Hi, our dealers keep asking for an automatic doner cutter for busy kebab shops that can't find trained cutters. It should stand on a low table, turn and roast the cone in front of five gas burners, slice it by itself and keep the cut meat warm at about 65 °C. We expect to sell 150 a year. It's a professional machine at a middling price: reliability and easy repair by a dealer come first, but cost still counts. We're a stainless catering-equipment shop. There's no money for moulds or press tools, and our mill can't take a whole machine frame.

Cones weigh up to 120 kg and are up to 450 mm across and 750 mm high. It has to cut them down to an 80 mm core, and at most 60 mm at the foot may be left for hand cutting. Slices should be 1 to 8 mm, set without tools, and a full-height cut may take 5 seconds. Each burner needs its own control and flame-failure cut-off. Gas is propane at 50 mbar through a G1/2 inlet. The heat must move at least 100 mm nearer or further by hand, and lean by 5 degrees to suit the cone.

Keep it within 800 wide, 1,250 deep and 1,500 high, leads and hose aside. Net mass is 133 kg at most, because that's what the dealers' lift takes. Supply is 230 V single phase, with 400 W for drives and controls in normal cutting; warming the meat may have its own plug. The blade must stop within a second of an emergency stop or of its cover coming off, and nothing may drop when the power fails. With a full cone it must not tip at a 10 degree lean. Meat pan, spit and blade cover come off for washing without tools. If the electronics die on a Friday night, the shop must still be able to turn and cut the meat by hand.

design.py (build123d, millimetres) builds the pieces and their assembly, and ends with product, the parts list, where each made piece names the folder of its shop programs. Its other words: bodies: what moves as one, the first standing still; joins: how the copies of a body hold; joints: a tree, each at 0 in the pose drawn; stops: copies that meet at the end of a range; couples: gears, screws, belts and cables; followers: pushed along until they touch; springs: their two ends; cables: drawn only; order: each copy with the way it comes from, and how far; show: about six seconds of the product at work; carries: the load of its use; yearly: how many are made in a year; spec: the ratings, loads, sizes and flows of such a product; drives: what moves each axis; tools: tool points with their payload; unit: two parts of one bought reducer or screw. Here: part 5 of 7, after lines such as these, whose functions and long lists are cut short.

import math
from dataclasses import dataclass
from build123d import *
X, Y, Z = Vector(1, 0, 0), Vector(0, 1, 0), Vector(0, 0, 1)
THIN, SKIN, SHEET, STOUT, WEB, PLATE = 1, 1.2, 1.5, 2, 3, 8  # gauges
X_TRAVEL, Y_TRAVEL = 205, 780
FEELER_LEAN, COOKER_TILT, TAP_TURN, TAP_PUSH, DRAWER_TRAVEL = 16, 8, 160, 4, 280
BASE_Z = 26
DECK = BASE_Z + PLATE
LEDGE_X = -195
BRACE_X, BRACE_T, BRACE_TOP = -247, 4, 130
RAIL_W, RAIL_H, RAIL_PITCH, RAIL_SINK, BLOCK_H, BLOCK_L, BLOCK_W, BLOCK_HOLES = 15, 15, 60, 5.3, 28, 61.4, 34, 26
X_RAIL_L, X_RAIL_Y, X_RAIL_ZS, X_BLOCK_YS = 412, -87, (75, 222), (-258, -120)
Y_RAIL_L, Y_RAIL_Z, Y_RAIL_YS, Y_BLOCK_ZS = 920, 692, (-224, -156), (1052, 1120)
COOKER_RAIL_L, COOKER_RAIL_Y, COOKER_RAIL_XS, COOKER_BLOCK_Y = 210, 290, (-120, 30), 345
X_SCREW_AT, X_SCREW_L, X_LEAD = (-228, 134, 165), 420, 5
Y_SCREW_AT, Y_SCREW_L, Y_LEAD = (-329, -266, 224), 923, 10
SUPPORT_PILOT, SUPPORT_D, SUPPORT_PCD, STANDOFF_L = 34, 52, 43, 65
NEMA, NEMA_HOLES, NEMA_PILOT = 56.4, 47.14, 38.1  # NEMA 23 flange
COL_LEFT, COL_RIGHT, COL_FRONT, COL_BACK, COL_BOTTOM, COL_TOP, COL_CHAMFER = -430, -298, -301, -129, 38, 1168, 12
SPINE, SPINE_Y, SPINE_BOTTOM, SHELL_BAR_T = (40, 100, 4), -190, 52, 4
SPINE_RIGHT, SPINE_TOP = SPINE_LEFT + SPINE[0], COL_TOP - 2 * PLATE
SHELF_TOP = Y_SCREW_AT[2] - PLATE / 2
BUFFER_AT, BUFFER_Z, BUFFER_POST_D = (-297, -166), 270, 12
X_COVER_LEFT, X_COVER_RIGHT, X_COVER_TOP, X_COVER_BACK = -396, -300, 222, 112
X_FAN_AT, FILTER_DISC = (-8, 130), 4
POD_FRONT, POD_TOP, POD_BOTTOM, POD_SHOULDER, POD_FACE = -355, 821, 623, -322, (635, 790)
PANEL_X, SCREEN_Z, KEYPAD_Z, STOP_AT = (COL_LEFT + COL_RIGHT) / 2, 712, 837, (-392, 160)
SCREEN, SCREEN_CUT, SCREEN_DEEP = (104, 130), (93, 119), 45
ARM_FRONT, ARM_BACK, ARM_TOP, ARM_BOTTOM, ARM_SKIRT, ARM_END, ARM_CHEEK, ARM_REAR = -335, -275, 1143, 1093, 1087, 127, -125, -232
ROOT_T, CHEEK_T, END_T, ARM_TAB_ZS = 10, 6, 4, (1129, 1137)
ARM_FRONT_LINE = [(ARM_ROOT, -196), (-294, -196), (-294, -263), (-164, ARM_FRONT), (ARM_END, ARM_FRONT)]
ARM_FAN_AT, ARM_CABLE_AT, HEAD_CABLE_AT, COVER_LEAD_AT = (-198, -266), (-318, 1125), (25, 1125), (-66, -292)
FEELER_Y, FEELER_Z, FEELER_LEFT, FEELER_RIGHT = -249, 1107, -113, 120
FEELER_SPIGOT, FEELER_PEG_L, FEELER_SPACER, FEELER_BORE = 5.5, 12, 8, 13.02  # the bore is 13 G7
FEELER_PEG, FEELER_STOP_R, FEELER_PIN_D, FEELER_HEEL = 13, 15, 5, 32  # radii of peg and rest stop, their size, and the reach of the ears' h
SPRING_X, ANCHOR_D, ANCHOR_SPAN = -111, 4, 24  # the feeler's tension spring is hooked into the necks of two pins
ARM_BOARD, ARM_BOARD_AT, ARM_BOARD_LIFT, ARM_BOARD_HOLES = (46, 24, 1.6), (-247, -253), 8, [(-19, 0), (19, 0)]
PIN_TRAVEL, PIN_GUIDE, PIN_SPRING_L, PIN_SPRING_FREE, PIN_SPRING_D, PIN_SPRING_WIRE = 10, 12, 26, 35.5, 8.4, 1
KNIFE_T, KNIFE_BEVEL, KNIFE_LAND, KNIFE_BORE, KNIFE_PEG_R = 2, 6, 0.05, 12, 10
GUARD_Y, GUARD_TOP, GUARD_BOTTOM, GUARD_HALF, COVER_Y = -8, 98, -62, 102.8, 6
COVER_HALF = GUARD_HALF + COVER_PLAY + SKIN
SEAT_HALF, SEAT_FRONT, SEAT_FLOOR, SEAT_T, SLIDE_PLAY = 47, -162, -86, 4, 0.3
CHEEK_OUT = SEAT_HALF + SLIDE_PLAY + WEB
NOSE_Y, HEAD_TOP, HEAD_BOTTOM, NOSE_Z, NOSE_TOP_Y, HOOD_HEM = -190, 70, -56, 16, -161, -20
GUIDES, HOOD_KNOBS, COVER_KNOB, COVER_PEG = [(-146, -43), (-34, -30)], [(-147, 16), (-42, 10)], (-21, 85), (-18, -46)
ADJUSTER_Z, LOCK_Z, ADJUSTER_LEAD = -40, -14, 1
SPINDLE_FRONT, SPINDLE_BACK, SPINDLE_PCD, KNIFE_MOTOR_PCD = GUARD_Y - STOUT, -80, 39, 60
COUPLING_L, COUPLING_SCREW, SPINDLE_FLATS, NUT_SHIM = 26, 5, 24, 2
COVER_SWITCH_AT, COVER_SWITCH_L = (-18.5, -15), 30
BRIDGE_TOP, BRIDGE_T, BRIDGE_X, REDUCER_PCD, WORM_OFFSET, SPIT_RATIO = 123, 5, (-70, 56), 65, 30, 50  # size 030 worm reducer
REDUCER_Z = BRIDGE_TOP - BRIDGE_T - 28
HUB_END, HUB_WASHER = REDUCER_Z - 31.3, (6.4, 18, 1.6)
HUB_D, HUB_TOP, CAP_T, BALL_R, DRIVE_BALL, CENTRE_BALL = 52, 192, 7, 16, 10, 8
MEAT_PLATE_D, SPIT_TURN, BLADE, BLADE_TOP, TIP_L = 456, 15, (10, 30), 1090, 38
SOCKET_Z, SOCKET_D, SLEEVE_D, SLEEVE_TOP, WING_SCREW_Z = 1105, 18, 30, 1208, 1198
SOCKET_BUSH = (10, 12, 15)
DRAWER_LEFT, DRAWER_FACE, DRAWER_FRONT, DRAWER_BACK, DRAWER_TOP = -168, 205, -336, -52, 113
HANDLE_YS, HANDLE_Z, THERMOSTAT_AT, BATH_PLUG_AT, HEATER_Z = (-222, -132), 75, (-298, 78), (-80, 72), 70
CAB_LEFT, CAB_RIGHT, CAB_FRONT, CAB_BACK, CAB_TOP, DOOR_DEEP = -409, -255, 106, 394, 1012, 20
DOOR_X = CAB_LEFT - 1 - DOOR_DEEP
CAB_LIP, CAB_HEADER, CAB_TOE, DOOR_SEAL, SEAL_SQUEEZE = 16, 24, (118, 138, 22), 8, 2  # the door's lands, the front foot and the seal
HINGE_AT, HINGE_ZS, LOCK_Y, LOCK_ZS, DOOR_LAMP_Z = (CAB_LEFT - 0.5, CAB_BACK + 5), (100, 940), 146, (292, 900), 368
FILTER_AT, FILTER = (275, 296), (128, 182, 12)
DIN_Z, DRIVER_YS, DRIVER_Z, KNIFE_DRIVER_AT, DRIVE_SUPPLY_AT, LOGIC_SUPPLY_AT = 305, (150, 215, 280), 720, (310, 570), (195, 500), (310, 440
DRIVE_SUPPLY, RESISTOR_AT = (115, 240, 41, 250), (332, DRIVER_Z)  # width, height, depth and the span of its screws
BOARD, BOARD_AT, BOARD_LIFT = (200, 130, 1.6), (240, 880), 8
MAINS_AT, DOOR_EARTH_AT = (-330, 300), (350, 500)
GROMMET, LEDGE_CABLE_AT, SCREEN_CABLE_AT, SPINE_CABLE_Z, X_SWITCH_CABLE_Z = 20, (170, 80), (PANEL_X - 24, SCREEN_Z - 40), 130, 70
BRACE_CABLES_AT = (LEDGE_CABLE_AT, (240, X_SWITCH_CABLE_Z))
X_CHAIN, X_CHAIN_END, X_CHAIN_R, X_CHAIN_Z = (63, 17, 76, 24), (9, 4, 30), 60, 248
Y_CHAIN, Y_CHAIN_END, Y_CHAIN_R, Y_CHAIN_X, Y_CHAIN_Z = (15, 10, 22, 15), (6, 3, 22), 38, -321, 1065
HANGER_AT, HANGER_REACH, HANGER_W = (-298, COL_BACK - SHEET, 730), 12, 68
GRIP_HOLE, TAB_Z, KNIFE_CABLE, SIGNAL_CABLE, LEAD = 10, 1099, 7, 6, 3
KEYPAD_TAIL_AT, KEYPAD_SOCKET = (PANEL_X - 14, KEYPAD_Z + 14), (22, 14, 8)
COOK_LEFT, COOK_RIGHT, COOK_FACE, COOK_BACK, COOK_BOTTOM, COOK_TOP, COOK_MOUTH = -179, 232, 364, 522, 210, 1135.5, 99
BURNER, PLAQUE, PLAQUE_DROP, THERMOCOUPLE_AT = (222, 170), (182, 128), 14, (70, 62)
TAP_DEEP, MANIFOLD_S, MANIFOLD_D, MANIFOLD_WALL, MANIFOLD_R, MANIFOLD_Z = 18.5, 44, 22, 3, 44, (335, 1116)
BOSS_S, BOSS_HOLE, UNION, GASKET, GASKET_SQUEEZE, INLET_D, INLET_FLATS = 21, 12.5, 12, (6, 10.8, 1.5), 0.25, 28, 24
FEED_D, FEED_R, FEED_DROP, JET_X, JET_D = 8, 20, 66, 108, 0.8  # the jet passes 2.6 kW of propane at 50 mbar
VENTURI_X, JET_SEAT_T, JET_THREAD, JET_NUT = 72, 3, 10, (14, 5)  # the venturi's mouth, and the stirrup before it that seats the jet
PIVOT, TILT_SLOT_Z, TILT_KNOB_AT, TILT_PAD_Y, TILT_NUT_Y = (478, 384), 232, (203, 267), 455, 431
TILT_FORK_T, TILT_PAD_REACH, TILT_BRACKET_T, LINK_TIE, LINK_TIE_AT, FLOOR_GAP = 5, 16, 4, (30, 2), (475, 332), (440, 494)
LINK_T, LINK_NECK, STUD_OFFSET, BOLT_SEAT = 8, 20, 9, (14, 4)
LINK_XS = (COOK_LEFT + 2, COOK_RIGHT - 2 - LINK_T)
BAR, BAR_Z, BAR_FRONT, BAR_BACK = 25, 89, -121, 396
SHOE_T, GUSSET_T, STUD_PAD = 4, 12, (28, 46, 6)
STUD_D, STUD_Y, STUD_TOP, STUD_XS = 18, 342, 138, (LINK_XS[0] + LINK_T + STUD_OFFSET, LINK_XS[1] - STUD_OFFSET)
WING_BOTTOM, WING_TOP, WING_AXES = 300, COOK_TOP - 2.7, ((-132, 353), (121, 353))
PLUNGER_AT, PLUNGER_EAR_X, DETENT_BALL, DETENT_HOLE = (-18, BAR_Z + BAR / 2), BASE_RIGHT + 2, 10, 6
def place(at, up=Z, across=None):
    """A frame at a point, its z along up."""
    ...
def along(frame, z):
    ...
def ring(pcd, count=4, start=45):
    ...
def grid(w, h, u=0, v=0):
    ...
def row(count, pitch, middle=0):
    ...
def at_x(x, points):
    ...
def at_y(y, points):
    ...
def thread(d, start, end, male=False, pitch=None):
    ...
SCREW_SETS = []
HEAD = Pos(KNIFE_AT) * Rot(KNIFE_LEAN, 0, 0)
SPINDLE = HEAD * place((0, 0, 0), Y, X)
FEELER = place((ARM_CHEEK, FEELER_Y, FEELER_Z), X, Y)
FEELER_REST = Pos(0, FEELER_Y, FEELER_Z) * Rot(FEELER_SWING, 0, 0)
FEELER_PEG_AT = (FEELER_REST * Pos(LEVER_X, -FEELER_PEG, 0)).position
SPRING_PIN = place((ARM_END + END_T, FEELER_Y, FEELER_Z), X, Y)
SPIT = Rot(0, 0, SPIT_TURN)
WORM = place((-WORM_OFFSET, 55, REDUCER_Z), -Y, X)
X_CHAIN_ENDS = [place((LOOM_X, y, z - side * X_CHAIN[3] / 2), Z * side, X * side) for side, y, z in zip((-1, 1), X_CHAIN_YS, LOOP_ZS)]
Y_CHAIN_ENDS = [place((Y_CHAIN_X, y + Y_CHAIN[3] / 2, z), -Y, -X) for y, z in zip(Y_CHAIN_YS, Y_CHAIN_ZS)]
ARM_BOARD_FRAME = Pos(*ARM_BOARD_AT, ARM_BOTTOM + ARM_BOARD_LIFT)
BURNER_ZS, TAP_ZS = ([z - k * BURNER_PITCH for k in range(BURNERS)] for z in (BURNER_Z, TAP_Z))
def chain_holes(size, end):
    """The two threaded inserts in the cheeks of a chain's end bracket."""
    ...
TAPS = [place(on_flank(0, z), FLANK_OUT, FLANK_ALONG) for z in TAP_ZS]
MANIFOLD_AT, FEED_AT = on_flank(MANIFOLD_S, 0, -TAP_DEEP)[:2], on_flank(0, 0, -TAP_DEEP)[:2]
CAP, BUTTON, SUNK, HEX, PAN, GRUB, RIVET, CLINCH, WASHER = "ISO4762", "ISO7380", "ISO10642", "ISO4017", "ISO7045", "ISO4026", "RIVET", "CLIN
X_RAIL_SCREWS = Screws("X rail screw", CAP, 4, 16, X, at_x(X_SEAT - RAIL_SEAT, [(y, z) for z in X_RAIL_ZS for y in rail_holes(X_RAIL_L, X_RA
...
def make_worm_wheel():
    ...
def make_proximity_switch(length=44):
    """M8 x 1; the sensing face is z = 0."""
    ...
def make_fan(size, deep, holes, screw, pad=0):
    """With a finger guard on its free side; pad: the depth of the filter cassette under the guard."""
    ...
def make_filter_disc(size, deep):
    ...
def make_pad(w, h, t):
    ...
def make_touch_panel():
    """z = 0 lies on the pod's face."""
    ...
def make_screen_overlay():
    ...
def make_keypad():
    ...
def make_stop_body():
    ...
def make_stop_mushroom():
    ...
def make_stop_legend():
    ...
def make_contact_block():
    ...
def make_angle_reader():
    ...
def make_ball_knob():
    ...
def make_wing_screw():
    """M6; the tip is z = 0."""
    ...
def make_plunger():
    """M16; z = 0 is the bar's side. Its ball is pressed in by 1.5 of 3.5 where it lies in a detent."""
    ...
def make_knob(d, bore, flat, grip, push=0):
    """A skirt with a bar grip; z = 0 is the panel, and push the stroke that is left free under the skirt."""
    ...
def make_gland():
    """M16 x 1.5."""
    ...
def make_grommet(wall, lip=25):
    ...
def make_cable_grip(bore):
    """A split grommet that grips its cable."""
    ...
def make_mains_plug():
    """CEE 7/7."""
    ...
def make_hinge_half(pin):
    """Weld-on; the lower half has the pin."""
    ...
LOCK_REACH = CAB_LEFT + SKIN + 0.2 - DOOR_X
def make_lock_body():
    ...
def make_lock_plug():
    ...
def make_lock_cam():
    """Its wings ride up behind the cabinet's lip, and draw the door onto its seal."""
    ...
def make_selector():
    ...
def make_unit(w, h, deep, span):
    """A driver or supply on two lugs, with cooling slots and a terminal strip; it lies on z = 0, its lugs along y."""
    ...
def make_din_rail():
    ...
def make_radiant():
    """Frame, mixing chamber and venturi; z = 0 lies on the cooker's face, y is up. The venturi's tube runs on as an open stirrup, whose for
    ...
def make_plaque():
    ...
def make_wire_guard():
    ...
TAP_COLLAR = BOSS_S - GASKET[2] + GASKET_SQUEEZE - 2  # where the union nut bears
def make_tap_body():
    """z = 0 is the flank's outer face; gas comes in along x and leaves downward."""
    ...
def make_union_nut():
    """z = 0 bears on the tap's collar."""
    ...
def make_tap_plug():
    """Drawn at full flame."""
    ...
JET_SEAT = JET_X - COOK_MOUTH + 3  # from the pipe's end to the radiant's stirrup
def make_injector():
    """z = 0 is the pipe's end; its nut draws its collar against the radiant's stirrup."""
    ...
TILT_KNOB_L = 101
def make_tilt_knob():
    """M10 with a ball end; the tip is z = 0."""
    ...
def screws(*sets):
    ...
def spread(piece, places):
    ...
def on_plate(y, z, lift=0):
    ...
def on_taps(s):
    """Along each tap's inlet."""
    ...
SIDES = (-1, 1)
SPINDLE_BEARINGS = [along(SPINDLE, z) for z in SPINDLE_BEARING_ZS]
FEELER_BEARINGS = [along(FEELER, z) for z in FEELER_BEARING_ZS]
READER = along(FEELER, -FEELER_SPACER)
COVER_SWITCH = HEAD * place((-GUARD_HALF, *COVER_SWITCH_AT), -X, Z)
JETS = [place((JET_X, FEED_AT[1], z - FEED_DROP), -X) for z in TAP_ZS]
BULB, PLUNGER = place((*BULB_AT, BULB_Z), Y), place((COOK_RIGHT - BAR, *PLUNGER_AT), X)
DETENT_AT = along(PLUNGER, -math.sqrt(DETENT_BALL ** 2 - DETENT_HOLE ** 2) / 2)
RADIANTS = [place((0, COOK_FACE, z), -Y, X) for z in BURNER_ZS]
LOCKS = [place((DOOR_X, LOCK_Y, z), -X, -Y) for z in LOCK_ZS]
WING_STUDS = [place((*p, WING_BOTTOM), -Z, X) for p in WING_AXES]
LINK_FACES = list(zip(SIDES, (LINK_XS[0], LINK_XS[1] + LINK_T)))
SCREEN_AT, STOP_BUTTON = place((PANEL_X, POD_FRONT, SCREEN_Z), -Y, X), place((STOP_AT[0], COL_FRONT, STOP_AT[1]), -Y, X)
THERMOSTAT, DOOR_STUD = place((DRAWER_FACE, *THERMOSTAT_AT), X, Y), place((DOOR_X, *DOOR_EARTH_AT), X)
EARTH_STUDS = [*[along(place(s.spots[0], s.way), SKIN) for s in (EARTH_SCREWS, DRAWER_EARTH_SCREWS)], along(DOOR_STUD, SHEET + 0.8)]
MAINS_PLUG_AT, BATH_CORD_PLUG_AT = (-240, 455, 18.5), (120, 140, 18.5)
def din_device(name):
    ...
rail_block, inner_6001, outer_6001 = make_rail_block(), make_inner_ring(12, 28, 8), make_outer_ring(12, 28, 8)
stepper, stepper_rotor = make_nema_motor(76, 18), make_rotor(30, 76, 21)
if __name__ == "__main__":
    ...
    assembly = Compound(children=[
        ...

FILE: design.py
        place((X_COVER_LEFT, *X_FAN_AT), X, Y) * make_fan(60, 15, 50, 4, FILTER_DISC),  # Column fan-1
        place((X_COVER_LEFT, *X_FAN_AT), X, Y) * make_filter_disc(60, 15),  # Column filter-1
        make_pod(),  # Screen pod-1
        *spread(make_pod_bracket(), [place((PANEL_X, COL_FRONT, z - side * SKIN), Z * side, X * side) for side, z in zip(SIDES, (POD_BOTTOM, POD_TOP))]),  # Pod bracket
        make_screen_strap(),  # Screen strap-1
        SCREEN_AT * make_touch_panel(),  # Touch panel-1
        SCREEN_AT * make_screen_overlay(),  # Screen overlay-1
        along(SCREEN_AT, 5) * make_pad(62, 80, 0.6),  # Screen glass-1
        place((PANEL_X, COL_FRONT, KEYPAD_Z), -Y, X) * make_keypad(),  # Keypad-1
        place((KEYPAD_TAIL_AT[0], BAR_FACE, KEYPAD_TAIL_AT[1] - 25), Y, X) * make_pad(*KEYPAD_SOCKET),  # Keypad socket-1
        STOP_BUTTON * make_stop_legend(),  # Stop legend plate-1
        STOP_BUTTON * make_stop_body(),  # Stop button body-1
        STOP_BUTTON * make_stop_mushroom(),  # Stop button-1
        STOP_BUTTON * make_contact_block(),  # Stop contacts-1

        make_y_carriage(),  # Y carriage-1
        make_nut_plate(),  # Nut plate-1
        make_arm_root(),  # Arm root-1
        make_arm_floor(),  # Arm floor-1
        make_arm_front(),  # Arm front-1
        make_arm_rear(),  # Arm rear-1
        make_cable_tab(),  # Cable tab-1
        make_arm_cheek(),  # Arm cheek-1
        make_arm_back(),  # Arm back-1
        make_arm_end(),  # Arm end-1
        make_arm_top(),  # Arm top-1
        make_arm_hatch(),  # Arm hatch-1
        *spread(make_standoff(3, 5.5, ARM_BOARD_LIFT, 0), [Pos(*p, ARM_BOTTOM) for p in ARM_BOARD_SPOTS]),  # Arm standoff
        ARM_BOARD_FRAME * make_arm_board(),  # Arm board-1
        Pos(*ARM_FAN_AT, ARM_BOTTOM) * make_fan(40, 10, 32, 3, FILTER_DISC),  # Arm fan-1
        Pos(*ARM_FAN_AT, ARM_BOTTOM) * make_filter_disc(40, 10),  # Arm filter-1
        HEAD * make_head_seat(),  # Head seat-1
        FEELER * make_feeler_housing(),  # Feeler housing-1
        *spread(make_inner_ring(6, 13, 5), FEELER_BEARINGS),  # Feeler bearing inner
        *spread(make_outer_ring(6, 13, 5), FEELER_BEARINGS),  # Feeler bearing outer
        along(FEELER_BEARINGS[0], 5) * make_feeler_spacer(),  # Feeler spacer-1
        READER * make_angle_reader(),  # Angle reader-1
        FEELER * make_feeler_shaft(),  # Feeler shaft-1
        along(READER, -14.5) * make_pin(6, 2.5),  # Feeler magnet-1
        make_feeler_lever(),  # Feeler lever-1
        place(FEELER_PEG_AT, X) * make_pin(FEELER_PIN_D, FEELER_PEG_L),  # Feeler peg-1
        place((ARM_CHEEK - CHEEK_T, *FEELER_STOP), X) * make_pin(FEELER_PIN_D, 16),  # Feeler stop-1
        place((SPRING_X, *CHEEK_ANCHOR), X) * make_anchor(20),  # Cheek anchor-1
        place((SPRING_X, *LEVER_ANCHOR), X) * make_anchor(10),  # Lever anchor-1
        place(SPRING_ENDS[0], Y) * make_feeler_spring(),  # Feeler spring-1
        FEELER_REST * make_feeler(),  # Feeler-1
        *spread(make_feeler_ear(), [FEELER_REST * Pos(x, 0, 0) for x in (FEELER_LEFT, FEELER_RIGHT - WEB)]),  # Feeler ear
        SPRING_PIN * make_pin_housing(),  # Pin housing-1
        SPRING_PIN * make_spring_pin(),  # Spring pin-1
        along(SPRING_PIN, PIN_COLLAR + PIN_GUIDE) * make_pin_spring(),  # Pin spring-1
        along(SPRING_PIN, PIN_HOUSING_L) * make_ball_knob(),  # Ball knob-1

        *spread(make_head_side(), [HEAD * Pos(x, 0, 0) for x in (-CHEEK_OUT, CHEEK_OUT - WEB)]),  # Head side
        HEAD * make_head_front(),  # Head front-1
        *spread(make_nut(6, 10, 5.2), [HEAD * place((0, SEAT_FRONT, ADJUSTER_Z), -Y, X), HEAD * place((0, NOSE_Y + WEB, LOCK_Z), Y, X)]),  # Adjuster nut
        HEAD * make_guard(),  # Knife guard-1
        HEAD * make_keeper(),  # Keeper-1
        HEAD * make_head_hood(),  # Head hood-1
        HEAD * make_hood_side(),  # Hood side-1
        HEAD * make_knife_cover(),  # Knife cover-1
        HEAD * make_scraper(),  # Scraper-1
        HEAD * make_scraper_pad(),  # Scraper pad-1
        COVER_SWITCH * make_proximity_switch(COVER_SWITCH_L),  # Cover switch-1
        along(COVER_SWITCH, -STOUT - 4) * make_nut(8, 13, 4),  # Cover switch nut-1
        *spread(make_thumb_screw(), [HEAD * place((side * x, *p), X * side) for x, p in [*[(HOOD_HALF, p) for p in HOOD_KNOBS], (COVER_HALF, COVER_KNOB)] for side in SIDES]),  # Thumb screw
        *spread(make_shoulder_screw(6, 3.5, 4, 4, 9), [HEAD * place((side * SEAT_HALF, *p), X * side) for p in GUIDES for side in SIDES]),  # Guide screw
        *spread(make_shoulder_screw(4, 2.5, 3, 5, 7), [HEAD * place((side * GUARD_HALF, *COVER_PEG), X * side) for side in SIDES]),  # Cover peg
        *spread(make_nut(3, 5.5, 2.4), [HEAD * place((side * (GUARD_HALF - STOUT), *COVER_PEG), X * -side, Z) for side in SIDES]),  # Peg lock nut
        HEAD * place((0, NOSE_Y, ADJUSTER_Z), -Y) * make_thickness_screw(),  # Thickness screw-1
        HEAD * place((0, NOSE_Y, LOCK_Z), -Y) * make_lock_screw(),  # Lock screw-1
        SPINDLE * make_spindle_housing(),  # Spindle housing-1
        SPINDLE * make_spindle(),  # Spindle-1
        along(SPINDLE, SEAL_Z) * make_shaft_seal(15, 26),  # Spindle seal-1
        *spread(inner_6001, SPINDLE_BEARINGS),  # Spindle bearing inner
        *spread(outer_6001, SPINDLE_BEARINGS),  # Spindle bearing outer
        along(SPINDLE_BEARINGS[1], 8) * make_inner_spacer(),  # Inner spacer-1
        along(SPINDLE_BEARINGS[1], 8) * make_outer_spacer(),  # Outer spacer-1
        along(SPINDLE_BEARINGS[1], -1.2) * make_circlip(),  # Spindle circlip-1
        along(SPINDLE_BEARINGS[1], -NUT_SHIM) * make_ring(12.05, 18, NUT_SHIM),  # Spindle shim-1
        along(SPINDLE_BEARINGS[1], -NUT_SHIM - 6) * make_nut(12, 18, 6),  # Spindle nut-1
        along(SPINDLE, COUPLING_Z) * Rot(0, 0, -26) * make_coupling(8, 8, COUPLING_L),  # Knife coupling-1
        along(SPINDLE, SPINDLE_BACK) * make_knife_motor(),  # Knife motor-1
        along(SPINDLE, SPINDLE_BACK) * make_rotor(36, 74, 14),  # Knife motor rotor-1
        SPINDLE * Pos(KNIFE_PEG_R, 0, -6.2) * make_pin(3, 6),  # Knife peg-1
        SPINDLE * make_knife(),  # Knife-1
        SPINDLE * make_knife_screw(),  # Knife screw-1

        WORM * make_reducer_case(),  # Reducer case-1
        WORM * make_worm(),  # Reducer worm-1
        SPIT * Pos(0, 0, REDUCER_Z) * make_worm_wheel(),  # Reducer wheel-1
        WORM * stepper,  # Spit motor-1
        WORM * stepper_rotor,  # Spit motor rotor-1
        make_hub_housing(),  # Hub housing-1
        Pos(0, 0, LOWER_BEARING_Z) * make_inner_ring(17, 35, 10),  # Hub bearing inner-1
        Pos(0, 0, LOWER_BEARING_Z) * make_outer_ring(17, 35, 10),  # Hub bearing outer-1
        Pos(0, 0, THRUST_BEARING_Z) * make_taper_outer_ring(),  # Thrust bearing cup-1
        Pos(0, 0, THRUST_BEARING_Z) * make_taper_inner_ring(),  # Thrust bearing cone-1
        Pos(0, 0, HUB_SEAL_Z) * make_shaft_seal(25, 40),  # Hub seal-1
        SPIT * make_hub(),  # Hub-1
        SPIT * place((4, 0, REDUCER_Z), X, Z) * make_key(),  # Hub key-1
        Pos(0, 0, HUB_END - HUB_WASHER[2]) * make_ring(*HUB_WASHER),  # Hub washer-1
        SPIT * make_hub_cap(),  # Hub cap-1
        *spread(make_ball(DRIVE_BALL), [SPIT * Pos(0, side * BALL_R, DRIVE_BALL_Z) for side in SIDES]),  # Drive ball
        Pos(0, 0, CENTRE_BALL_Z) * make_ball(CENTRE_BALL),  # Centre ball-1
        SPIT * make_spit_foot(),  # Spit foot-1
        make_foot_tube(),  # Foot tube-1
        SPIT * make_carrier_plate(),  # Carrier plate-1
        SPIT * make_spit_blade(),  # Spit bar-1
        Pos(0, 0, BLADE_TOP) * make_spit_tip(),  # Spit tip-1
        SPIT * make_meat_plate(),  # Meat plate-1
        make_spit_bracket(),  # Spit bracket-1
        make_socket_sleeve(),  # Socket sleeve-1
        make_spit_socket(),  # Spit socket-1
        Pos(0, 0, SOCKET_Z) * make_ring(*SOCKET_BUSH),  # Socket bush-1
        place((SOCKET_D / 2 - 0.05, 0, WING_SCREW_Z), X, Z) * make_wing_screw(),  # Wing screw-1

        make_cabinet(),  # Cabinet-1
        make_cabinet_roof(),  # Cabinet roof-1
        make_vent_hood(),  # Vent hood-1
        make_gear_plate(),  # Gear plate-1
        *spread(make_standoff(4, 7, 12, 0), [place(p, -X) for p in at_x(CAB_RIGHT - SKIN, GEAR_SPOTS)]),  # Plate standoff
        on_plate(240, DIN_Z) * make_din_rail(),  # DIN rail-1
        din_device("Circuit breaker"),  # Circuit breaker-1
        din_device("Contactor"),  # Contactor-1
        din_device("Safety relay"),  # Safety relay-1
        din_device("Terminal row"),  # Terminal row-1
        *spread(make_unit(34, 100, 75, 112), [on_plate(y, DRIVER_Z) for y in DRIVER_YS[::2]]),  # Stepper driver
        on_plate(DRIVER_YS[1], DRIVER_Z) * make_unit(34, 100, 75, 112),  # Servo driver-1
        on_plate(*KNIFE_DRIVER_AT) * make_unit(56, 100, 40, 112),  # Knife driver-1
        on_plate(*RESISTOR_AT) * make_unit(30, 100, 28, 112),  # Braking resistor-1
        on_plate(*DRIVE_SUPPLY_AT) * make_unit(*DRIVE_SUPPLY),  # Drive supply-1
        on_plate(*LOGIC_SUPPLY_AT) * make_unit(82, 99, 36, 109),  # Logic supply-1
        on_plate(*BOARD_AT, BOARD_LIFT) * make_main_board(),  # Main board-1
        *spread(make_standoff(3, 5.5, BOARD_LIFT, 6), [on_plate(*p) for p in BOARD_SPOTS]),  # Board standoff
        make_tie_bracket(),  # Tie bracket-1
        Pos(HANGER_AT) * make_cable_hanger(),  # Cable hanger-1
        *spread(make_grommet(SHEET), [place((LEDGE_X, *LEDGE_CABLE_AT), -X), place(*at_y(COL_FRONT, [SCREEN_CABLE_AT]), Y)]),  # Grommet
        *spread(make_grommet(STOUT), [place(*at_y(ARM_FRONT_LINE[0][1], [ARM_CABLE_AT]), Y), place(*at_y(ARM_FRONT, [HEAD_CABLE_AT]), Y)]),  # Arm grommet
        *spread(make_chain_end(X_CHAIN, X_CHAIN_END), X_CHAIN_ENDS),  # X chain end
        *spread(make_chain_end(Y_CHAIN, Y_CHAIN_END), Y_CHAIN_ENDS),  # Y chain end
        Pos(*COVER_LEAD_AT, ARM_TOP - STOUT) * make_cable_grip(LEAD),  # Lead grip-1
        *spread(make_grommet(BRACE_T, 22.5), [place(p, X) for p in at_x(BRACE_X, BRACE_CABLES_AT)]),  # Brace grommet
        place((SPINE_RIGHT, SPINE_Y, SPINE_CABLE_Z), -X) * make_grommet(SPINE[2], 22.5),  # Spine grommet-1
        *spread(make_nut(4, 7, 3.2), [along(stud, z) for stud in EARTH_STUDS for z in (0, 4)]),  # Earth nut
        *spread(make_ring(4.3, 8, 0.8), [along(stud, 3.2) for stud in EARTH_STUDS]),  # Earth terminal
        DOOR_STUD * make_flush_stud(),  # Door earth stud-1
        along(DOOR_STUD, SHEET) * make_ring(4.3, 9, 0.8),  # Door earth washer-1
        place((MAINS_AT[0], CAB_BACK, MAINS_AT[1]), Y) * make_gland(),  # Mains gland-1
        *spread(make_nut(16, 20, 4), [place((MAINS_AT[0], CAB_BACK - SKIN, MAINS_AT[1]), -Y), place((DRAWER_FACE - SHEET, *BATH_PLUG_AT), -X, Y)]),  # Gland nut
        place(MAINS_PLUG_AT, X) * make_mains_plug(),  # Mains plug-1
        make_cabinet_door(),  # Cabinet door-1
        make_door_seal(),  # Door seal-1
        *spread(make_hinge_half(True), [Pos(*HINGE_AT, z) for z in HINGE_ZS]),  # Hinge pin half
        *spread(make_hinge_half(False), [Pos(*HINGE_AT, z) for z in HINGE_ZS]),  # Hinge eye half

        *spread(make_lock_body(), LOCKS),  # Lock body
        *spread(make_lock_plug(), LOCKS),  # Lock plug
        *spread(make_lock_cam(), LOCKS),  # Lock cam
        place((DOOR_X, LOCK_Y, DOOR_LAMP_Z), -X, Y) * make_selector(),  # Selector-1
        *spread(make_nut(19, 22, 4), [place((DOOR_X + SHEET, LOCK_Y, z), X) for z in (*LOCK_ZS, DOOR_LAMP_Z)]),  # Panel nut
        place((DOOR_X + SHEET, *FILTER_AT), X, Y) * make_fan(80, 25, 71.5, 4),  # Cabinet fan-1
        place((DOOR_X - WEB, *FILTER_AT), -X, Y) * make_pad(FILTER[0] - 2 * THIN, FILTER[1] - 2 * THIN, FILTER[2] - WEB - THIN),  # Filter mat-1
        make_filter_cover(),  # Filter cover-1

        *spread(make_rail(COOKER_RAIL_L), [place((x, COOKER_RAIL_Y, DECK), Z, Y) for x in COOKER_RAIL_XS]),  # Cooker rail
        *spread(rail_block, [place((x, COOKER_BLOCK_Y, DECK), Z, Y) for x in COOKER_RAIL_XS]),  # Cooker block
        *spread(make_pin(8, 24), [Pos(*p, BASE_Z) for p in COOKER_STOPS]),  # Cooker stop
        PLUNGER * make_plunger(),  # Detent plunger-1
        DETENT_AT * make_ball(DETENT_BALL),  # Detent ball-1
        place((PLUNGER_EAR_X - WEB, *PLUNGER_AT), -X, Z) * make_nut(16, 24, 14.8),  # Plunger nut-1
        make_side_bar(),  # Side bar-1
        make_cross_bar(),  # Cross bar-1
        make_stub_bar(),  # Stub bar-1
        make_bar_cap(),  # Bar cap-1
        *spread(make_carrier_shoe(), [Pos(x, COOKER_BLOCK_Y, DECK + BLOCK_H) for x in COOKER_RAIL_XS]),  # Carrier shoe
        *spread(make_shoe_gusset(), [Pos(x, COOKER_BLOCK_Y, DECK + BLOCK_H) for x in COOKER_RAIL_XS]),  # Shoe gusset
        *spread(make_stud_pad(), [Pos(x, STUD_Y, BAR_Z + BAR) for x in (STUB_X, COOK_RIGHT - STUD_PAD[0] / 2)]),  # Stud pad
        *spread(make_link_stud(), [Pos(x, STUD_Y, BAR_Z + BAR + STUD_PAD[2]) for x in STUD_XS]),  # Link stud
        *spread(make_cooker_link(), [Pos(x, 0, 0) for x in LINK_XS]),  # Cooker link
        *spread(make_link_foot(), [place((x, STUD_Y, STUD_TOP), Z, X * side) for side, x in zip(SIDES, STUD_XS)]),  # Link foot
        make_tilt_pad(),  # Tilt pad-1
        make_tilt_fork(),  # Tilt fork-1
        place((LINK_XS[0] + LINK_T, *LINK_TIE_AT), X, Y) * make_link_tie(),  # Link tie-1
        *spread(make_shoulder_screw(10, 2.2, 8, 8, 16), [place((x, *PIVOT), X * side) for side, x in LINK_FACES]),  # Pivot screw
        *spread(make_shoulder_screw(6, 2.2, 5, 7, 11), [place((x, PIVOT[0], TILT_SLOT_Z), X * side) for side, x in LINK_FACES]),  # Slot screw
        make_cooker_right(),  # Cooker right-1
        make_cooker_jamb(),  # Cooker jamb-1
        make_cooker_left(),  # Cooker left-1
        make_cooker_floor(),  # Cooker floor-1
        make_cooker_sill(),  # Cooker sill-1
        make_cooker_back(),  # Cooker back-1
        make_cooker_top(),  # Cooker top-1
        make_cooker_corner_top(),  # Cooker corner top-1
        make_apron(),  # Apron-1
        make_cover_prongs(),  # Cover prongs-1
        *spread(make_wing_bracket(), [Pos(x, COOK_FACE, WING_BOTTOM - 2) for x, _ in WING_AXES]),  # Wing bracket
        make_left_wing(),  # Left wing-1
        make_right_wing(),  # Right wing-1
        *spread(make_wing_pin(), [Pos(*p, WING_TOP) for p in WING_AXES]),  # Wing pin
        *spread(make_wing_stud(), WING_STUDS),  # Wing stud
        *spread(make_ring(6.4, 12, 0.5), [along(stud, 4.2) for stud in WING_STUDS]),  # Wave washer
        *spread(make_nut(6, 10, 3), [along(stud, z) for stud in WING_STUDS for z in (4.7, 7.7)]),  # Wing lock nut
        *spread(make_radiant(), RADIANTS),  # Radiant
        *spread(make_plaque(), RADIANTS),  # Ceramic plaque
        *spread(make_wire_guard(), RADIANTS),  # Wire guard
        *spread(make_pin(4, 30), [p * Pos(*THERMOCOUPLE_AT, -22) for p in RADIANTS]),  # Thermocouple
        *spread(make_tap_body(), TAPS),  # Gas tap
        *spread(make_tap_plug(), TAPS),  # Tap plug
        *spread(make_knob(64, 8, 2.5, 22, TAP_PUSH), TAPS),  # Tap knob
        *spread(make_union_nut(), on_taps(TAP_COLLAR)),  # Union nut
        *spread(make_ring(*GASKET), on_taps(BOSS_S - GASKET[2])),  # Tap gasket
        *spread(make_tap_boss(), on_taps(BOSS_S)),  # Tap boss
        *spread(make_feed_pipe(), [Pos(*FEED_AT, z) for z in TAP_ZS]),  # Feed pipe
        *spread(make_injector(), JETS),  # Injector
        *spread(make_nut(JET_THREAD, *JET_NUT), [along(jet, JET_SEAT - JET_NUT[1]) for jet in JETS]),  # Injector nut
        make_manifold(),  # Manifold-1
        make_manifold_bracket(),  # Manifold bracket-1
        Pos(*MANIFOLD_AT, MANIFOLD_Z[0]) * make_manifold_plug(),  # Manifold plug-1
        place((MANIFOLD_AT[0], MANIFOLD_END, MANIFOLD_Z[1]), Y) * make_gas_inlet(),  # Gas inlet-1
        make_tilt_bracket(),  # Tilt bracket-1
        place((TILT_KNOB_AT[0], TILT_NUT_Y, TILT_KNOB_AT[1]), Y, Z) * make_nut(10, 16, 8.4),  # Tilt nut-1
        place((TILT_KNOB_AT[0], TILT_PAD_Y, TILT_KNOB_AT[1]), -Y, X) * make_tilt_knob(),  # Tilt knob-1

        *screws(X_RAIL_SCREWS),  # X rail screw
        *screws(X_BLOCK_SCREWS),  # Saddle screw
        *screws(X_NUT_BLOCK_SCREWS),  # Nut block screw
        *screws(X_NUT_SCREWS, Y_NUT_SCREWS),  # Ball nut screw
        *screws(X_SUPPORT_SCREWS),  # X support screw
        *screws(X_MOTOR_SCREWS, Y_MOTOR_SCREWS),  # Axis motor screw
        *screws(X_END_SCREWS, Y_END_SCREWS),  # End block screw
        *screws(FRONT_LUG_SCREWS),  # Front wall screw
        *screws(FRONT_WALL_SCREWS),  # Front wall edge screw
        *screws(LEDGE_SCREWS),  # Ledge screw
        *screws(Y_RAIL_SCREWS),  # Y rail screw
        *screws(Y_BLOCK_SCREWS),  # Carriage screw
        *screws(Y_SUPPORT_SCREWS),  # Y support screw
        *screws(Y_PLATE_SCREWS),  # Y plate screw
        *screws(TOP_PLATE_SCREWS),  # Top plate screw
        *screws(CAP_SCREWS),  # Column cap screw
        *screws(CAP_BOLTS),  # Column cap bolt
        *screws(SEAM_SCREWS),  # Seam screw
        *screws(SHELL_SCREWS),  # Shell screw
        *screws(LIP_SCREWS),  # Slot lip screw
        *screws(X_LID_SCREWS),  # X lid screw
        *screws(X_FAN_SCREWS),  # X fan screw
        *screws(POD_TOP_SCREWS, POD_BOTTOM_SCREWS),  # Pod screw
        *screws(SCREEN_SCREWS),  # Screen screw
        *screws(ROOT_SCREWS),  # Arm screw
        *screws(HATCH_SCREWS),  # Hatch screw
        *screws(ARM_DRAIN_SCREWS),  # Arm drain screw
        *screws(ARM_FAN_SCREWS),  # Arm fan screw
        *screws(ARM_STANDOFF_SCREWS, ARM_BOARD_SCREWS),  # Arm board screw
        *screws(TIE_CHAIN_SCREWS, LOOM_CHAIN_SCREWS),  # X chain screw
        *screws(SHELL_CHAIN_SCREWS, TAB_CHAIN_SCREWS),  # Y chain screw
        *screws(SPINDLE_SCREWS),  # Spindle housing screw
        *screws(KNIFE_MOTOR_SCREWS),  # Knife motor screw
        *screws(SCRAPER_SCREWS),  # Scraper screw
        *screws(KEEPER_SCREWS),  # Keeper screw
        *screws(REDUCER_SCREWS),  # Reducer screw
        *screws(HUB_END_SCREWS),  # Hub end screw
        *screws(SPIT_MOTOR_SCREWS),  # Spit motor screw
        *screws(BRACKET_BOLTS),  # Bracket bolt
        *screws(COOKER_RAIL_SCREWS),  # Cooker rail screw
        *screws(SHOE_SCREWS),  # Shoe screw
        *screws(LINK_BOLTS),  # Cooker bolt
        *screws(BURNER_SCREWS),  # Radiant screw
        *screws(TAP_SCREWS),  # Tap screw
        *screws(TILT_BRACKET_SCREWS),  # Tilt bracket screw
        *screws(COOKER_BACK_SCREWS, COOKER_TOP_SCREWS),  # Cooker back screw
        *screws(TOP_RIVETS),  # Top rivet
        *screws(CORNER_RIVETS),  # Corner rivet
        *screws(APRON_SCREWS),  # Apron screw
        *screws(CAB_FOOT_SCREWS),  # Cabinet foot screw
        *screws(CAB_LUG_SCREWS),  # Cabinet lug screw
        *screws(CAB_POST_SCREWS),  # Cabinet post screw
        *screws(ROOF_FRONT_SCREWS, ROOF_BACK_SCREWS),  # Roof screw
        *screws(GEAR_WALL_SCREWS),  # Standoff screw
        *screws(GEAR_PLATE_SCREWS),  # Gear plate screw
        *screws(TIE_BAR_SCREWS),  # Tie bracket screw
        *screws(EARTH_SCREWS),  # Earth screw
        *screws(DIN_SCREWS),  # DIN rail screw
        *screws(UNIT_SCREWS),  # Unit screw
        *screws(BOARD_SCREWS),  # Board screw
        *screws(DOOR_FAN_SCREWS),  # Door fan screw
        *screws(FILTER_SCREWS),  # Filter cover screw
        *screws(HANDLE_SCREWS),  # Handle screw
        *screws(THERMOSTAT_SCREWS),  # Thermostat screw
        *screws(HEATER_SCREWS),  # Heater screw
        *screws(DRAWER_EARTH_SCREWS),  # Drawer earth screw
        *screws(TERMINAL_LID_SCREWS, CLIP_SCREWS),  # Terminal box screw
        *screws(MANIFOLD_SCREWS),  # Manifold screw
        *screws(CAM_SCREWS),  # Cam screw
        *screws(*FLOAT_WASHERS),  # Float washer
        *screws(TERMINAL_LID_NUTS, CLIP_NUTS),  # Terminal box nut
        *screws(LIP_NUTS),  # Slot lip nut
        *screws(X_LID_NUTS),  # X lid nut
        *screws(POD_TOP_NUTS, POD_BOTTOM_NUTS),  # Pod nut
        *screws(HATCH_NUTS),  # Hatch nut
        *screws(SCRAPER_NUTS),  # Scraper nut
        *screws(LEFT_HOOD_NUTS, RIGHT_HOOD_NUTS),  # Hood nut
        *screws(LEFT_COVER_NUTS, RIGHT_COVER_NUTS),  # Cover nut
        *screws(ROOF_FRONT_NUTS, ROOF_BACK_NUTS),  # Roof nut
        *screws(TIE_BAR_NUTS),  # Tie bracket nut
        *screws(DIN_NUTS),  # DIN rail nut
        *screws(UNIT_NUTS),  # Unit nut
        *screws(BOARD_NUTS),  # Board standoff nut
        *screws(FILTER_NUTS),  # Filter cover nut
        *screws(LEFT_BURNER_NUTS, RIGHT_BURNER_NUTS),  # Radiant nut
        *screws(LEFT_BACK_NUTS, RIGHT_BACK_NUTS, TOP_BACK_NUTS),  # Back nut
        *screws(APRON_NUTS),  # Apron nut
        *screws(TILT_BRACKET_NUTS),  # Tilt bracket nut
        *screws(*CAP_SET_SCREWS),  # Hub set screw
    ])


# ========================================================================================================== product
STAINLESS, FREE_STAINLESS, ALUMINIUM = "stainless steel 304", "stainless steel 303", "aluminium 6061-T6"
BLACK = "black plastic"


def made(material, *names, finish="stainless steel"):
    return {name: {"folder": name.lower().replace(" ", "_"), "material": material, "finish": finish} for name in names}


def bought(what, finish, material, grams, *threads):
    return {"bought": what, "finish": finish, "material": material, "grams": grams, **({"threads": list(threads)} if threads else {})}


def holes(d, spots, z0, z1):
    return [thread(d, (*p, z0), (*p, z1)) for p in spots]


def axial(d, z0, z1, male=True, pitch=None):
    return thread(d, (0, 0, z0), (0, 0, z1), male, pitch)


def one(*names):
    return [f"{name}-1" for name in names]


def each(name, *numbers):
    """Copies 1 to n, or those that are listed."""
    return [f"{name}-{k}" for k in (range(1, numbers[0] + 1) if len(numbers) == 1 else numbers)]


def of(*sets):
    return [name for s in sets for name in s.names]


def joined(how, host, *others):
    return [[other if "-" in other else other + "-1", host if "-" in host else host + "-1", how] for other in others]


def paired(how, first, second):
    return [[a, b, how] for a, b in zip(first, second)]


def put(copies, way=None, travel=1400, **more):
    copies = [copies if "-" in copies or copies[0] == "@" else copies + "-1"] if isinstance(copies, str) else copies
    return {"put": copies, **({"from": list(way), "travel": travel} if way else {}), **more}


def in_turn(way, *copies):
    return [put(copy, way) for copy in copies]


def drive_in(*sets):
    return [put(s.names, s.places[0].z_axis.direction, s.length + 2) for s in sets]


def group(name, way, *steps, **more):
    return [{"group": name, "steps": list(steps)}, put("@" + name, way, **more)]


def joint(name, kind, on, moves, at, axis, span=None, **more):
    return {"name": name, "type": kind, "on": on, "moves": moves, "at": list(at), "axis": list(axis), **({"range": span} if span else {}), **more}


def stop(name, at, *between):
    return {"joint": name, "at": at, "between": [c if "-" in c else c + "-1" for c in between]}


def head_point(*p):
    return tuple((HEAD * Pos(p)).position)


HEAD_Y, HEAD_Z = HEAD.y_axis.direction, HEAD.z_axis.direction
RAIL_NAMES = {axis: f"profile rail, size 15, {length} long, with square carriages" for axis, length in (("X", X_RAIL_L), ("Y", Y_RAIL_L), ("Cooker", COOKER_RAIL_L))}
BALL_SCREWS = {axis: f"ball screw 16 x {lead}, {length} long, with flanged nut" for axis, lead, length in (("X", X_LEAD, X_SCREW_L), ("Y", Y_LEAD, Y_SCREW_L))}
STEPPER = "closed-loop stepper motor NEMA 23, 1.9 N m, 48 V 4.2 A, with 1000-line encoder"
SERVO = "servo motor NEMA 23, 48 V 180 W, 0.6 N m, with encoder and 24 V power-off brake of 1 N m"
KNIFE_MOTOR = "brushless motor 70 mm, 48 V 200 W, 0.64 N m, with Hall sensors"
REDUCER, THRUST_BEARING = f"worm reducer size 030, {SPIT_RATIO}:1, hollow shaft 14, NEMA 23 input", "taper roller bearing 30203, 17 x 40 x 13.25"
RADIANT, GAS_TAP = "ceramic gas radiant 2.7 kW, with wire guard and jet stirrup", "gas tap with flame-failure valve, inlet with M12 x 1 union nut, 8 mm compression outlet"

TOUCH_PANEL, STOP_UNIT = "touch panel 3.5 inch, 24 V 7 W, RS-485", "emergency stop button 22 mm, 40 mm mushroom, two NC contacts"
THERMOSTAT_UNIT, CAM_LOCK, HINGE = "capillary thermostat 30 to 90 C, 230 V 16 A", "cam lock M19, quarter turn, with ramped cam", "weld-on lift-off hinge 60 mm, stainless"
PROXIMITY, LIMIT_SWITCH = (bought(f"inductive proximity switch M8 x 1, range 2 mm, 24 V PNP, normally {rest}", "nickel", "brass", 14, axial(8, -40, 0, pitch=1)) for rest in ("open", "closed"))
HARD_CLINCH = {"material": "stainless steel 420", "finish": "stainless steel"}  # clinch nuts and studs in 304 are of the hardened kind that is sold for stainless sheet
MAINS_PLUG = bought("mains plug CEE 7/7, 230 V 16 A, earthed", BLACK, "PVC", 45)
GLAND, BALL_PLUNGER = "cable gland M16 x 1.5 with cord grip", "spring ball plunger M16 x 24, socket, stainless, 65 to 125 N"
INJECTOR = f"propane jet {JET_D} mm in a bulkhead holder M{JET_THREAD} x 1 with lock nut, 8 mm compression inlet"


def shoulder_screw(shoulder, length, d, thread_length, grams):
    return bought(f"low-head shoulder screw {shoulder} x {length}, M{d}, stainless", "stainless steel", STAINLESS, grams, axial(d, -thread_length, 0))


def chain_end(size, end, radius, travel, grams):
    what = f"energy chain {size[0]} x {size[1]} inside, R{radius}, {math.ceil((travel / 2 + math.pi * radius) / 10) * 10} long, with end brackets, tie teeth and M{end[1]} inserts"
    return bought(what, BLACK, "PA6-GF30", grams, *holes(end[1], chain_holes(size, end), 0, size[3]))


def fan(name, size, deep, spacing, d, watts, grams, filtered=True):
    what = f"fan {size} x {deep}, 24 V {watts} W, with finger guard" + " and filter cassette" * filtered
    return {f"{name} fan": bought(what, BLACK, "PBT-GF30", grams, *holes(d, grid(spacing, spacing), 0, deep)), **({f"{name} filter": bought(what, "dark grey foam", "foam", 0.3)} if filtered else {})}


pieces = {
    **made(STAINLESS, "Base plate", "X wall", "X lug", "X drive plate", "Tray wall", "Cross wall", "Spit bridge", "Tray stand", "Post", "Post cap", "Drawer runner",
           "Water bath", "Pan bearer", "Drain boss", "Bath tab", "Front wall", "Fat hood", "Motor ledge", "Drip tray", "Tray collar", "Meat pan", "Lid ledge", "Strainer", "Pan lid",
           "Heater drawer", "Drawer guide", "Drawer face", "Drawer end", "Terminal cover", "Saddle", "Column foot", "Column shelf", "Shell bar", "Spine", "Spine cap", "Front shell", "Rear shell", "Slot lip",
           "Column cap", "X cover", "X lid", "Screen pod", "Pod bracket", "Screen strap", "Y carriage", "Nut plate", "Arm root", "Arm floor", "Arm front", "Arm rear", "Arm cheek",
           "Arm back", "Arm end", "Arm top", "Arm hatch", "Head seat", "Feeler shaft", "Feeler lever", "Feeler spring", "Feeler", "Pin housing", "Pin spring", "Head side", "Head front",
           "Knife guard", "Keeper", "Head hood", "Hood side", "Knife cover", "Hub", "Hub cap", "Spit foot", "Foot tube", "Carrier plate", "Spit bar", "Spit tip", "Meat plate", "Spit bracket",
           "Socket sleeve", "Cabinet", "Cabinet roof", "Tie bracket", "Cable hanger", "Cabinet door", "Filter cover", "Side bar", "Cross bar", "Stub bar", "Bar cap", "Carrier shoe", "Link stud",
           "Cooker link", "Link foot", "Tilt pad", "Cooker right", "Cooker jamb", "Cooker left", "Cooker floor", "Cooker back", "Cooker top", "Cooker corner top", "Apron", "Cover prongs",
           "Wing bracket", "Left wing", "Right wing", "Wing pin", "Manifold", "Manifold plug", "Gas inlet", "Tilt bracket", "Wing stud", "Stud pad", "Shoe gusset", "Loom plate", "Heat baffle",
           "Post brace", "Spine stub", "Terminal lid", "Bulb spring", "Bulb pocket", "Cable tab", "Feeler ear", "Tap boss", "Manifold bracket", "Tilt fork", "Link tie", "Cooker sill", "Cabinet lug", "Vent hood"),
    **made(FREE_STAINLESS, "Buffer post", "Feeler housing", "Spring pin", "Thumb screw", "Thickness screw", "Lock screw", "Spindle", "Inner spacer", "Outer spacer", "Feeler spacer", "Knife screw", "Spit socket"),
    **made(ALUMINIUM, "Nut block", "Support housing", "Support cap", "End block", "Y drive plate", "Top plate", "Spindle housing", "Hub housing", finish="aluminium"),
    **made("galvanised steel DX51D", "Gear plate", finish="zinc steel"),
    **made("stainless steel 420", "Knife"),
    **made("acetal (POM)", "Scraper", finish="white plastic"),
    **made("foam", "Scraper pad", finish="white rubber"),
    **made("copper", "Feed pipe", finish="copper"),
    **made("FR4", "Main board", "Arm board", finish="green plastic"),
    **{s.name: {"bought": {RIVET: f"RIVET {s.d}x{s.length:g}", CLINCH: f"CLINCH M{s.d}", WASHER: f"{WASHER} M{s.d}"}.get(s.standard, f"{s.standard} M{s.d}x{s.length}"), "finish": "stainless steel"} for s in SCREW_SETS},
    **{s.name: {"bought": f"CLINCH M{s.d}", **HARD_CLINCH} for s in SCREW_SETS if s.standard == CLINCH and s not in (DIN_NUTS, UNIT_NUTS, BOARD_NUTS)},
    "Door earth stud": {"bought": "STUD M4x12", **HARD_CLINCH},
    **{f"{name} {half}": {"bought": f"BEARING {size}"} for name, size in (("Fixed bearing", 6001), ("Floating bearing", 6000), ("Spindle bearing", 6001), ("Feeler bearing", 686), ("Hub bearing", 6003)) for half in ("inner", "outer")},
    **{name: {"bought": what} for name, what in (
        ("X bumper", "FOOT 10x3"), ("Y bumper", "FOOT 10x3"), ("Bearing nut", "ISO4035 M12x1"), ("Spindle nut", "ISO4035 M12x1"), ("Feeler magnet", "MAGNET 6x2.5"), ("Feeler peg", f"ISO2338 {FEELER_PIN_D}x{FEELER_PEG_L}"), ("Cover switch nut", "ISO4035 M8x1"),
        ("Foot lock nut", "ISO4035 M10"), ("Switch lock nut", "ISO4035 M8x1"), ("Peg lock nut", "ISO4032 M3"), ("Wing lock nut", "ISO4035 M6"), ("Drive ball", f"BALL {DRIVE_BALL}"), ("Centre ball", f"BALL {CENTRE_BALL}"), ("Earth nut", "ISO4032 M4"),
        ("Door earth washer", "ISO7089 M4"), ("Wave washer", "DIN137 M6"), ("Tilt nut", "ISO4032 M10"), ("Plunger nut", "ISO4032 M16"), ("Adjuster nut", "ISO4032 M6"))},
    **{name: bought(f"grooved pin ISO 8740 {d} x {length}, stainless", "stainless steel", FREE_STAINLESS, round(0.0062 * d * d * length, 1))  # its ridges grip a drilled hole; drawn plain
       for name, d, length in (("Feeler stop", FEELER_PIN_D, 16), ("Knife peg", 3, 6), ("Cooker stop", 8, 24))},
    **{name: bought(f"grooved pin with neck DIN 1469 C {ANCHOR_D} x {length}, stainless", "stainless steel", FREE_STAINLESS, length / 10) for name, length in (("Cheek anchor", 20), ("Lever anchor", 10))},
    "X chain end": chain_end(X_CHAIN, X_CHAIN_END, X_CHAIN_R, X_TRAVEL, 120),
    "Y chain end": chain_end(Y_CHAIN, Y_CHAIN_END, Y_CHAIN_R, Y_TRAVEL, 50),
    "Door seal": bought(f"self-adhesive hollow door seal {DOOR_SEAL} x {DOOR_SEAL}, EPDM, 2.2 m", "black rubber", "rubber EPDM", 70),
    "Hub washer": bought("large washer ISO7093 M6, 18 x 1.6, stainless", "stainless steel", STAINLESS, 3),
    **{f"{axis} rail": bought(RAIL_NAMES[axis], "steel", "steel", round(1.45 * length)) for axis, length in (("X", X_RAIL_L), ("Y", Y_RAIL_L), ("Cooker", COOKER_RAIL_L))},
    **{f"{axis} block": bought(RAIL_NAMES[axis], "steel", "steel", 180, *holes(4, grid(BLOCK_HOLES, BLOCK_HOLES), BLOCK_H, BLOCK_H - 5)) for axis in RAIL_NAMES},
    **{f"{axis} ball screw": bought(BALL_SCREWS[axis], "steel", "steel", round(1.4 * length), axial(12, -26, -15, pitch=1)) for axis, length in (("X", X_SCREW_L), ("Y", Y_SCREW_L))},
    **{f"{axis} ball nut": bought(BALL_SCREWS[axis], "steel", "steel", 190) for axis in BALL_SCREWS},
    **{f"{axis} motor": bought(what, "black paint", "steel", grams) for axis, what, grams in (("X", STEPPER, 900), ("Spit", STEPPER, 900), ("Y", SERVO, 1150))},
    **{f"{axis} motor rotor": bought(what, "steel", "steel", 300) for axis, what in (("X", STEPPER), ("Spit", STEPPER), ("Y", SERVO), ("Knife", KNIFE_MOTOR))},
    "Knife motor": bought(KNIFE_MOTOR, "black paint", "steel", 950, *holes(4, ring(KNIFE_MOTOR_PCD), 0, -8)),
    "Reducer case": bought(REDUCER, "aluminium", "aluminium A380", 800, *holes(5, grid(NEMA_HOLES, NEMA_HOLES), 0, 10),
                           *[thread(6, (WORM_OFFSET + u, 28, 55 + v), (WORM_OFFSET + u, 18, 55 + v)) for u, v in ring(REDUCER_PCD)]),
    "Reducer worm": bought(REDUCER, "steel", "steel", 120),
    "Reducer wheel": bought(REDUCER, "steel", "steel", 300),
    "Thrust bearing cup": bought(THRUST_BEARING, "ground steel", "bearing steel 100Cr6", 25),
    "Thrust bearing cone": bought(THRUST_BEARING, "ground steel", "bearing steel 100Cr6", 50),
    "Hub seal": bought("shaft seal 25 x 40 x 7, FKM", "black rubber", "rubber FKM", 8),
    "Spindle seal": bought("shaft seal 15 x 26 x 7, FKM", "black rubber", "rubber FKM", 4),
    "Spindle circlip": bought("internal circlip DIN 472 28 x 1.2", "blackened steel", "spring steel", 2) | {"flexible": True},
    "Spindle shim": bought(f"shim ring DIN 988 12 x 18 x {NUT_SHIM}", "steel", "steel", 2),  # keeps the nut behind the circlip's lugs
    "Socket bush": bought("plain bush 10 x 12 x 15, bronze lined with PTFE", "phosphor bronze", "phosphor bronze", 4),
    "Hub key": bought("parallel key DIN 6885 A 5 x 5 x 30", "steel", "steel", 6),
    "Screw coupling": bought("jaw coupling 25 x 30, clamp hubs, bores 8 and 10", "aluminium", "aluminium", 32),
    "Knife coupling": bought("jaw coupling 25 x 26, clamp hubs, bores 8 and 8", "aluminium", "aluminium", 28),
    "Motor standoff": bought(f"hexagon standoff M5 x {STANDOFF_L}, male-female, steel", "zinc steel", "steel", 27, axial(5, -7, 0), axial(5, STANDOFF_L, STANDOFF_L - 10, False)),
    "Plate standoff": bought("hexagon standoff M4 x 12, tapped through", "nickel", "brass", 3, axial(4, 0, 12, False)),
    "Arm standoff": bought(f"hexagon standoff M3 x {ARM_BOARD_LIFT}, tapped through", "nickel", "brass", 1.3, axial(3, 0, ARM_BOARD_LIFT, False)),
    "Board standoff": bought("hexagon standoff M3 x 8, male-female", "nickel", "brass", 2, axial(3, -6, 0), axial(3, BOARD_LIFT, 2, False)),
    "Foot": bought("levelling foot 40 mm, M10, stainless", "stainless steel", STAINLESS, 100, axial(10, 18, DECK)),
    "Y buffer": bought("polyurethane buffer 20 x 30, M6 stud", "#c8c832 plastic", "TPU", 15, axial(6, -9, 0)),
    "Drain plug": bought("screw plug M10 x 1 with seal, stainless", "stainless steel", STAINLESS, 10, axial(10, 0, 8, pitch=1)),
    "Drawer handle": bought("bow handle, 90 mm centres, M5 inserts", BLACK, "PA6-GF30", 55, *holes(5, [(x, 0) for x in row(2, HANDLE_YS[1] - HANDLE_YS[0])], 0, 11)),
    "Thermostat": bought(THERMOSTAT_UNIT, "zinc steel", "steel", 70, *holes(4, [(x, 0) for x in row(2, 28)], -SHEET, -7)),
    "Thermostat spindle": bought(THERMOSTAT_UNIT, "brass", "brass", 6),
    "Thermostat bulb": bought(THERMOSTAT_UNIT, "stainless steel", STAINLESS, 7),
    "Thermostat knob": bought("control knob 44 mm for a 6 mm spindle", BLACK, "PA6-GF30", 16),
    "Bath heater": bought("tubular heater 230 V 500 W with thermal cut-out, on four feet", "blackened steel", STAINLESS, 260, *[thread(4, (x, y, z + SKIN), (x, y, z + 9)) for x, y, z in HEATER_SCREWS.spots]),
    "Bath cord gland": bought(GLAND, "#e0481e plastic", "PA6", 8, axial(16, -8, 0, pitch=1.5)),
    "Mains gland": bought(GLAND, BLACK, "PA6", 8, axial(16, -8, 0, pitch=1.5)),
    "Gland nut": bought("gland locknut M16 x 1.5", BLACK, "PA6", 2, axial(16, 0, 4, False, 1.5)),
    **{name: bought(f"EPDM grommet, 20 hole, 14 bore, {wall} wall", "black rubber", "rubber EPDM", 2) for name, wall in (("Grommet", SHEET), ("Arm grommet", STOUT), ("Spine grommet", SPINE[2]), ("Brace grommet", BRACE_T))},
    "Lead grip": bought(f"split strain-relief grommet for a {LEAD} mm cable, {GRIP_HOLE} hole", "black rubber", "rubber EPDM", 1),
    "Bath plug": MAINS_PLUG,
    "Mains plug": MAINS_PLUG,
    "X home switch": PROXIMITY,
    "X limit switch": LIMIT_SWITCH,
    "Y limit switch": LIMIT_SWITCH,
    "Cover switch": bought("inductive safety switch M8 x 1, 24 V, two monitored outputs", "nickel", "brass", 10, axial(8, 4 - COVER_SWITCH_L, 0, pitch=1)),
    "Angle reader": bought("magnetic angle encoder 12 bit, sealed, 5 V 20 mA, with three-core lead and plug", BLACK, "PBT-GF30", 6),
    **fan("Column", 60, 15, 50, 4, 1.5, 50),
    **fan("Arm", 40, 10, 32, 3, 1, 18),
    **fan("Cabinet", 80, 25, 71.5, 4, 2.5, 90, filtered=False),
    "Filter mat": bought("filter mat 126 x 180 x 8", "dark grey foam", "foam", 5),
    "Touch panel": bought(TOUCH_PANEL, "#3a3a3c plastic", "PC-ABS", 290, *holes(4, [(x - PANEL_X, 0) for x, _, _ in SCREEN_SCREWS.spots], -SCREEN_DEEP, 9 - SCREEN_DEEP)),
    "Screen overlay": bought(TOUCH_PANEL, "#55575a plastic", "PET", 6),
    "Screen glass": bought(TOUCH_PANEL, "#9aa0a4 plastic", "glass", 8),
    "Keypad": bought("membrane keypad, six keys with lamps, self-adhesive, 5 V, its reset key with a second, isolated contact for 24 V 50 mA, 16-way tail", "#a9adb6 plastic", "PET", 10),
    "Keypad socket": bought("16-way socket for a membrane tail, keyed, self-adhesive", BLACK, "PBT-GF30", 3),
    "Stop legend plate": bought("legend plate for a 22 mm stop button", "#d6d232 plastic", "PC", 3),
    "Stop button body": bought(STOP_UNIT, BLACK, "PA6", 20, axial(22, -16, -SHEET, pitch=1)),
    "Stop button": bought(STOP_UNIT, "#d81418 plastic", "PA6", 15),
    "Stop contacts": bought(STOP_UNIT, BLACK, "PA6", 40, axial(22, -SHEET, -17, False, 1)),
    "Ball knob": bought("ball knob 24 mm, M4", BLACK, "bakelite", 11, axial(4, 0, 12, False)),
    "Guide screw": shoulder_screw(6, 3.5, 4, 4, 2.4),
    "Drawer stop screw": shoulder_screw(6, 4.5, 4, 4, 2.6),
    "Cover peg": shoulder_screw(4, 2.5, 3, 5, 1),
    "Pivot screw": shoulder_screw(10, 2.2, 8, 8, 8),
    "Slot screw": shoulder_screw(6, 2.2, 5, 7, 3),
    "Wing screw": bought("wing screw M6 x 20, stainless", "stainless steel", STAINLESS, 28, axial(6, 0, 20)),
    "Detent plunger": bought(BALL_PLUNGER, "stainless steel", STAINLESS, 22, axial(16, -25, -1, pitch=2)),
    "Detent ball": bought(BALL_PLUNGER, "stainless steel", "stainless steel 420", 4),
    "Tilt knob": bought("star knob 50 mm with M10 x 90 ball-ended steel stud", BLACK, "PA6-GF30", 85, axial(10, 14, TILT_KNOB_L - 8)),
    "DIN rail": bought("DIN rail TH 35 x 7.5, 210 long", "zinc steel", "steel", 70),
    "Circuit breaker": bought("circuit breaker C10, two poles, 230 V, with rail clip", "white plastic", "PA6", 220),
    "Contactor": bought("contactor 9 A, 24 V DC coil, with mirror contact and rail clip", "grey plastic", "PA6", 330),
    "Safety relay": bought("safety relay for stop button and guard switch, two channels each, three instant and two 1 s delayed contacts, 24 V 2 W, monitored manual reset, with rail clip", "yellow plastic", "PA6", 180),
    "Terminal row": bought("row of eight rail terminals 2.5 mm2, with earth terminals and a fuse holder, each with a rail clip", "grey plastic", "PA6", 90),
    "Stepper driver": bought("closed-loop stepper driver 48 V 5.6 A, step and direction, two-channel safe torque off, limit input, ready contact", "black paint", "aluminium", 280),
    "Servo driver": bought("servo driver 48 V 6 A, 15 A peak, step and direction, two-channel safe torque off, limit input, ready contact 24 V 1 A, with braking resistor", "black paint", "aluminium", 300),
    "Knife driver": bought("brushless motor driver 48 V 6 A, 15 A peak, Hall inputs, release input, brake chopper, ready contact, with status lamp", "black paint", "aluminium", 260),
    "Braking resistor": bought("braking resistor 4.7 ohm 60 W, aluminium case", "aluminium", "aluminium", 130),
    "Drive supply": bought("enclosed power supply 230 V to 48 V 21 A, 1000 W, fused, with DC OK contact", "aluminium", "aluminium", 1700),
    "Logic supply": bought("enclosed power supply 230 V to 24 V 2.2 A, 50 W, fused", "aluminium", "aluminium", 230),
    "Earth terminal": bought("ring terminal M4, 1.5 mm2", "tin", "copper", 0.25),
    "Hinge pin half": bought(HINGE, "stainless steel", STAINLESS, 26),
    "Hinge eye half": bought(HINGE, "stainless steel", STAINLESS, 22),
    "Lock body": bought(CAM_LOCK, "chrome", "zinc", 35, axial(19, 0.5 - LOCK_REACH, 0, pitch=1)),
    "Lock plug": bought(CAM_LOCK, "chrome", "zinc", 20, axial(4, -LOCK_REACH - 1.8, 6 - LOCK_REACH, False)),
    "Lock cam": bought(CAM_LOCK, "zinc steel", "steel", 9),
    "Selector": bought("selector switch 19 mm, robot or plain rotisserie, 24 V 3 A", BLACK, "PA6", 25, axial(19, -14, 0, pitch=1)),
    "Panel nut": bought("panel nut M19 x 1", "nickel", "brass", 5, axial(19, 0, 4, False, 1)),
    "Radiant": bought(RADIANT, "stainless steel", STAINLESS, 560, *holes(4, [THERMOCOUPLE_AT], -10, 1)),
    "Ceramic plaque": bought(RADIANT, "#f6d98a ceramic", "ceramic", 260),
    "Wire guard": bought(RADIANT, "stainless steel", STAINLESS, 130),
    "Thermocouple": bought("flame thermocouple, M4 sleeve, 30 mV", "brass", "brass", 3, axial(4, 10, 24)),
    "Gas tap": bought(GAS_TAP, "brass", "brass", 120, *holes(4, [(x, 0) for x in row(2, 33)], -SHEET, -SHEET - 5)),
    "Union nut": bought(GAS_TAP, "brass", "brass", 10, axial(UNION, 1, 8.5, False, 1)),
    "Tap gasket": bought("flat gas gasket 6 x 10.8 x 1.5, FKM", "black rubber", "rubber FKM", 0.2),
    "Tap plug": bought(GAS_TAP, "brass", "brass", 35),
    "Tap knob": bought("gas knob 64 mm for an 8 mm spindle", BLACK, "PA6-GF30", 32),
    "Injector": bought(INJECTOR, "brass", "brass", 20, axial(JET_THREAD, 4, JET_SEAT + JET_SEAT_T, pitch=1)),
    "Injector nut": bought(INJECTOR, "brass", "brass", 4, axial(JET_THREAD, 0, JET_NUT[1], False, 1)),
}

for name, planned in {
    "Buffer post": [axial(6, -PLATE, -2)], "Column shelf": holes(6, [BUFFER_AT], SHELF_TOP, SHELF_TOP - PLATE),
    "Feeler housing": [axial(20, -8, -2, pitch=1)], "Arm cheek": [thread(20, (ARM_CHEEK, FEELER_Y, FEELER_Z), (ARM_CHEEK - CHEEK_T, FEELER_Y, FEELER_Z), pitch=1)],
    "Thumb screw": [axial(5, -7.5, -1.2)], "Tap boss": [axial(UNION, 0, 6.5, pitch=1)], "Wing stud": [axial(6, 4.7, 12)],
    "Thickness screw": [axial(6, -36, -12)], "Lock screw": [axial(6, NOSE_Y - SEAT_FRONT, 6)],
    "Knife screw": [axial(6, -8, -1.5)], "Spindle": [axial(6, -0.2, -10, False)],
}.items():
    pieces[name]["threads"] = planned
pieces["Bulb spring"]["flexible"] = True
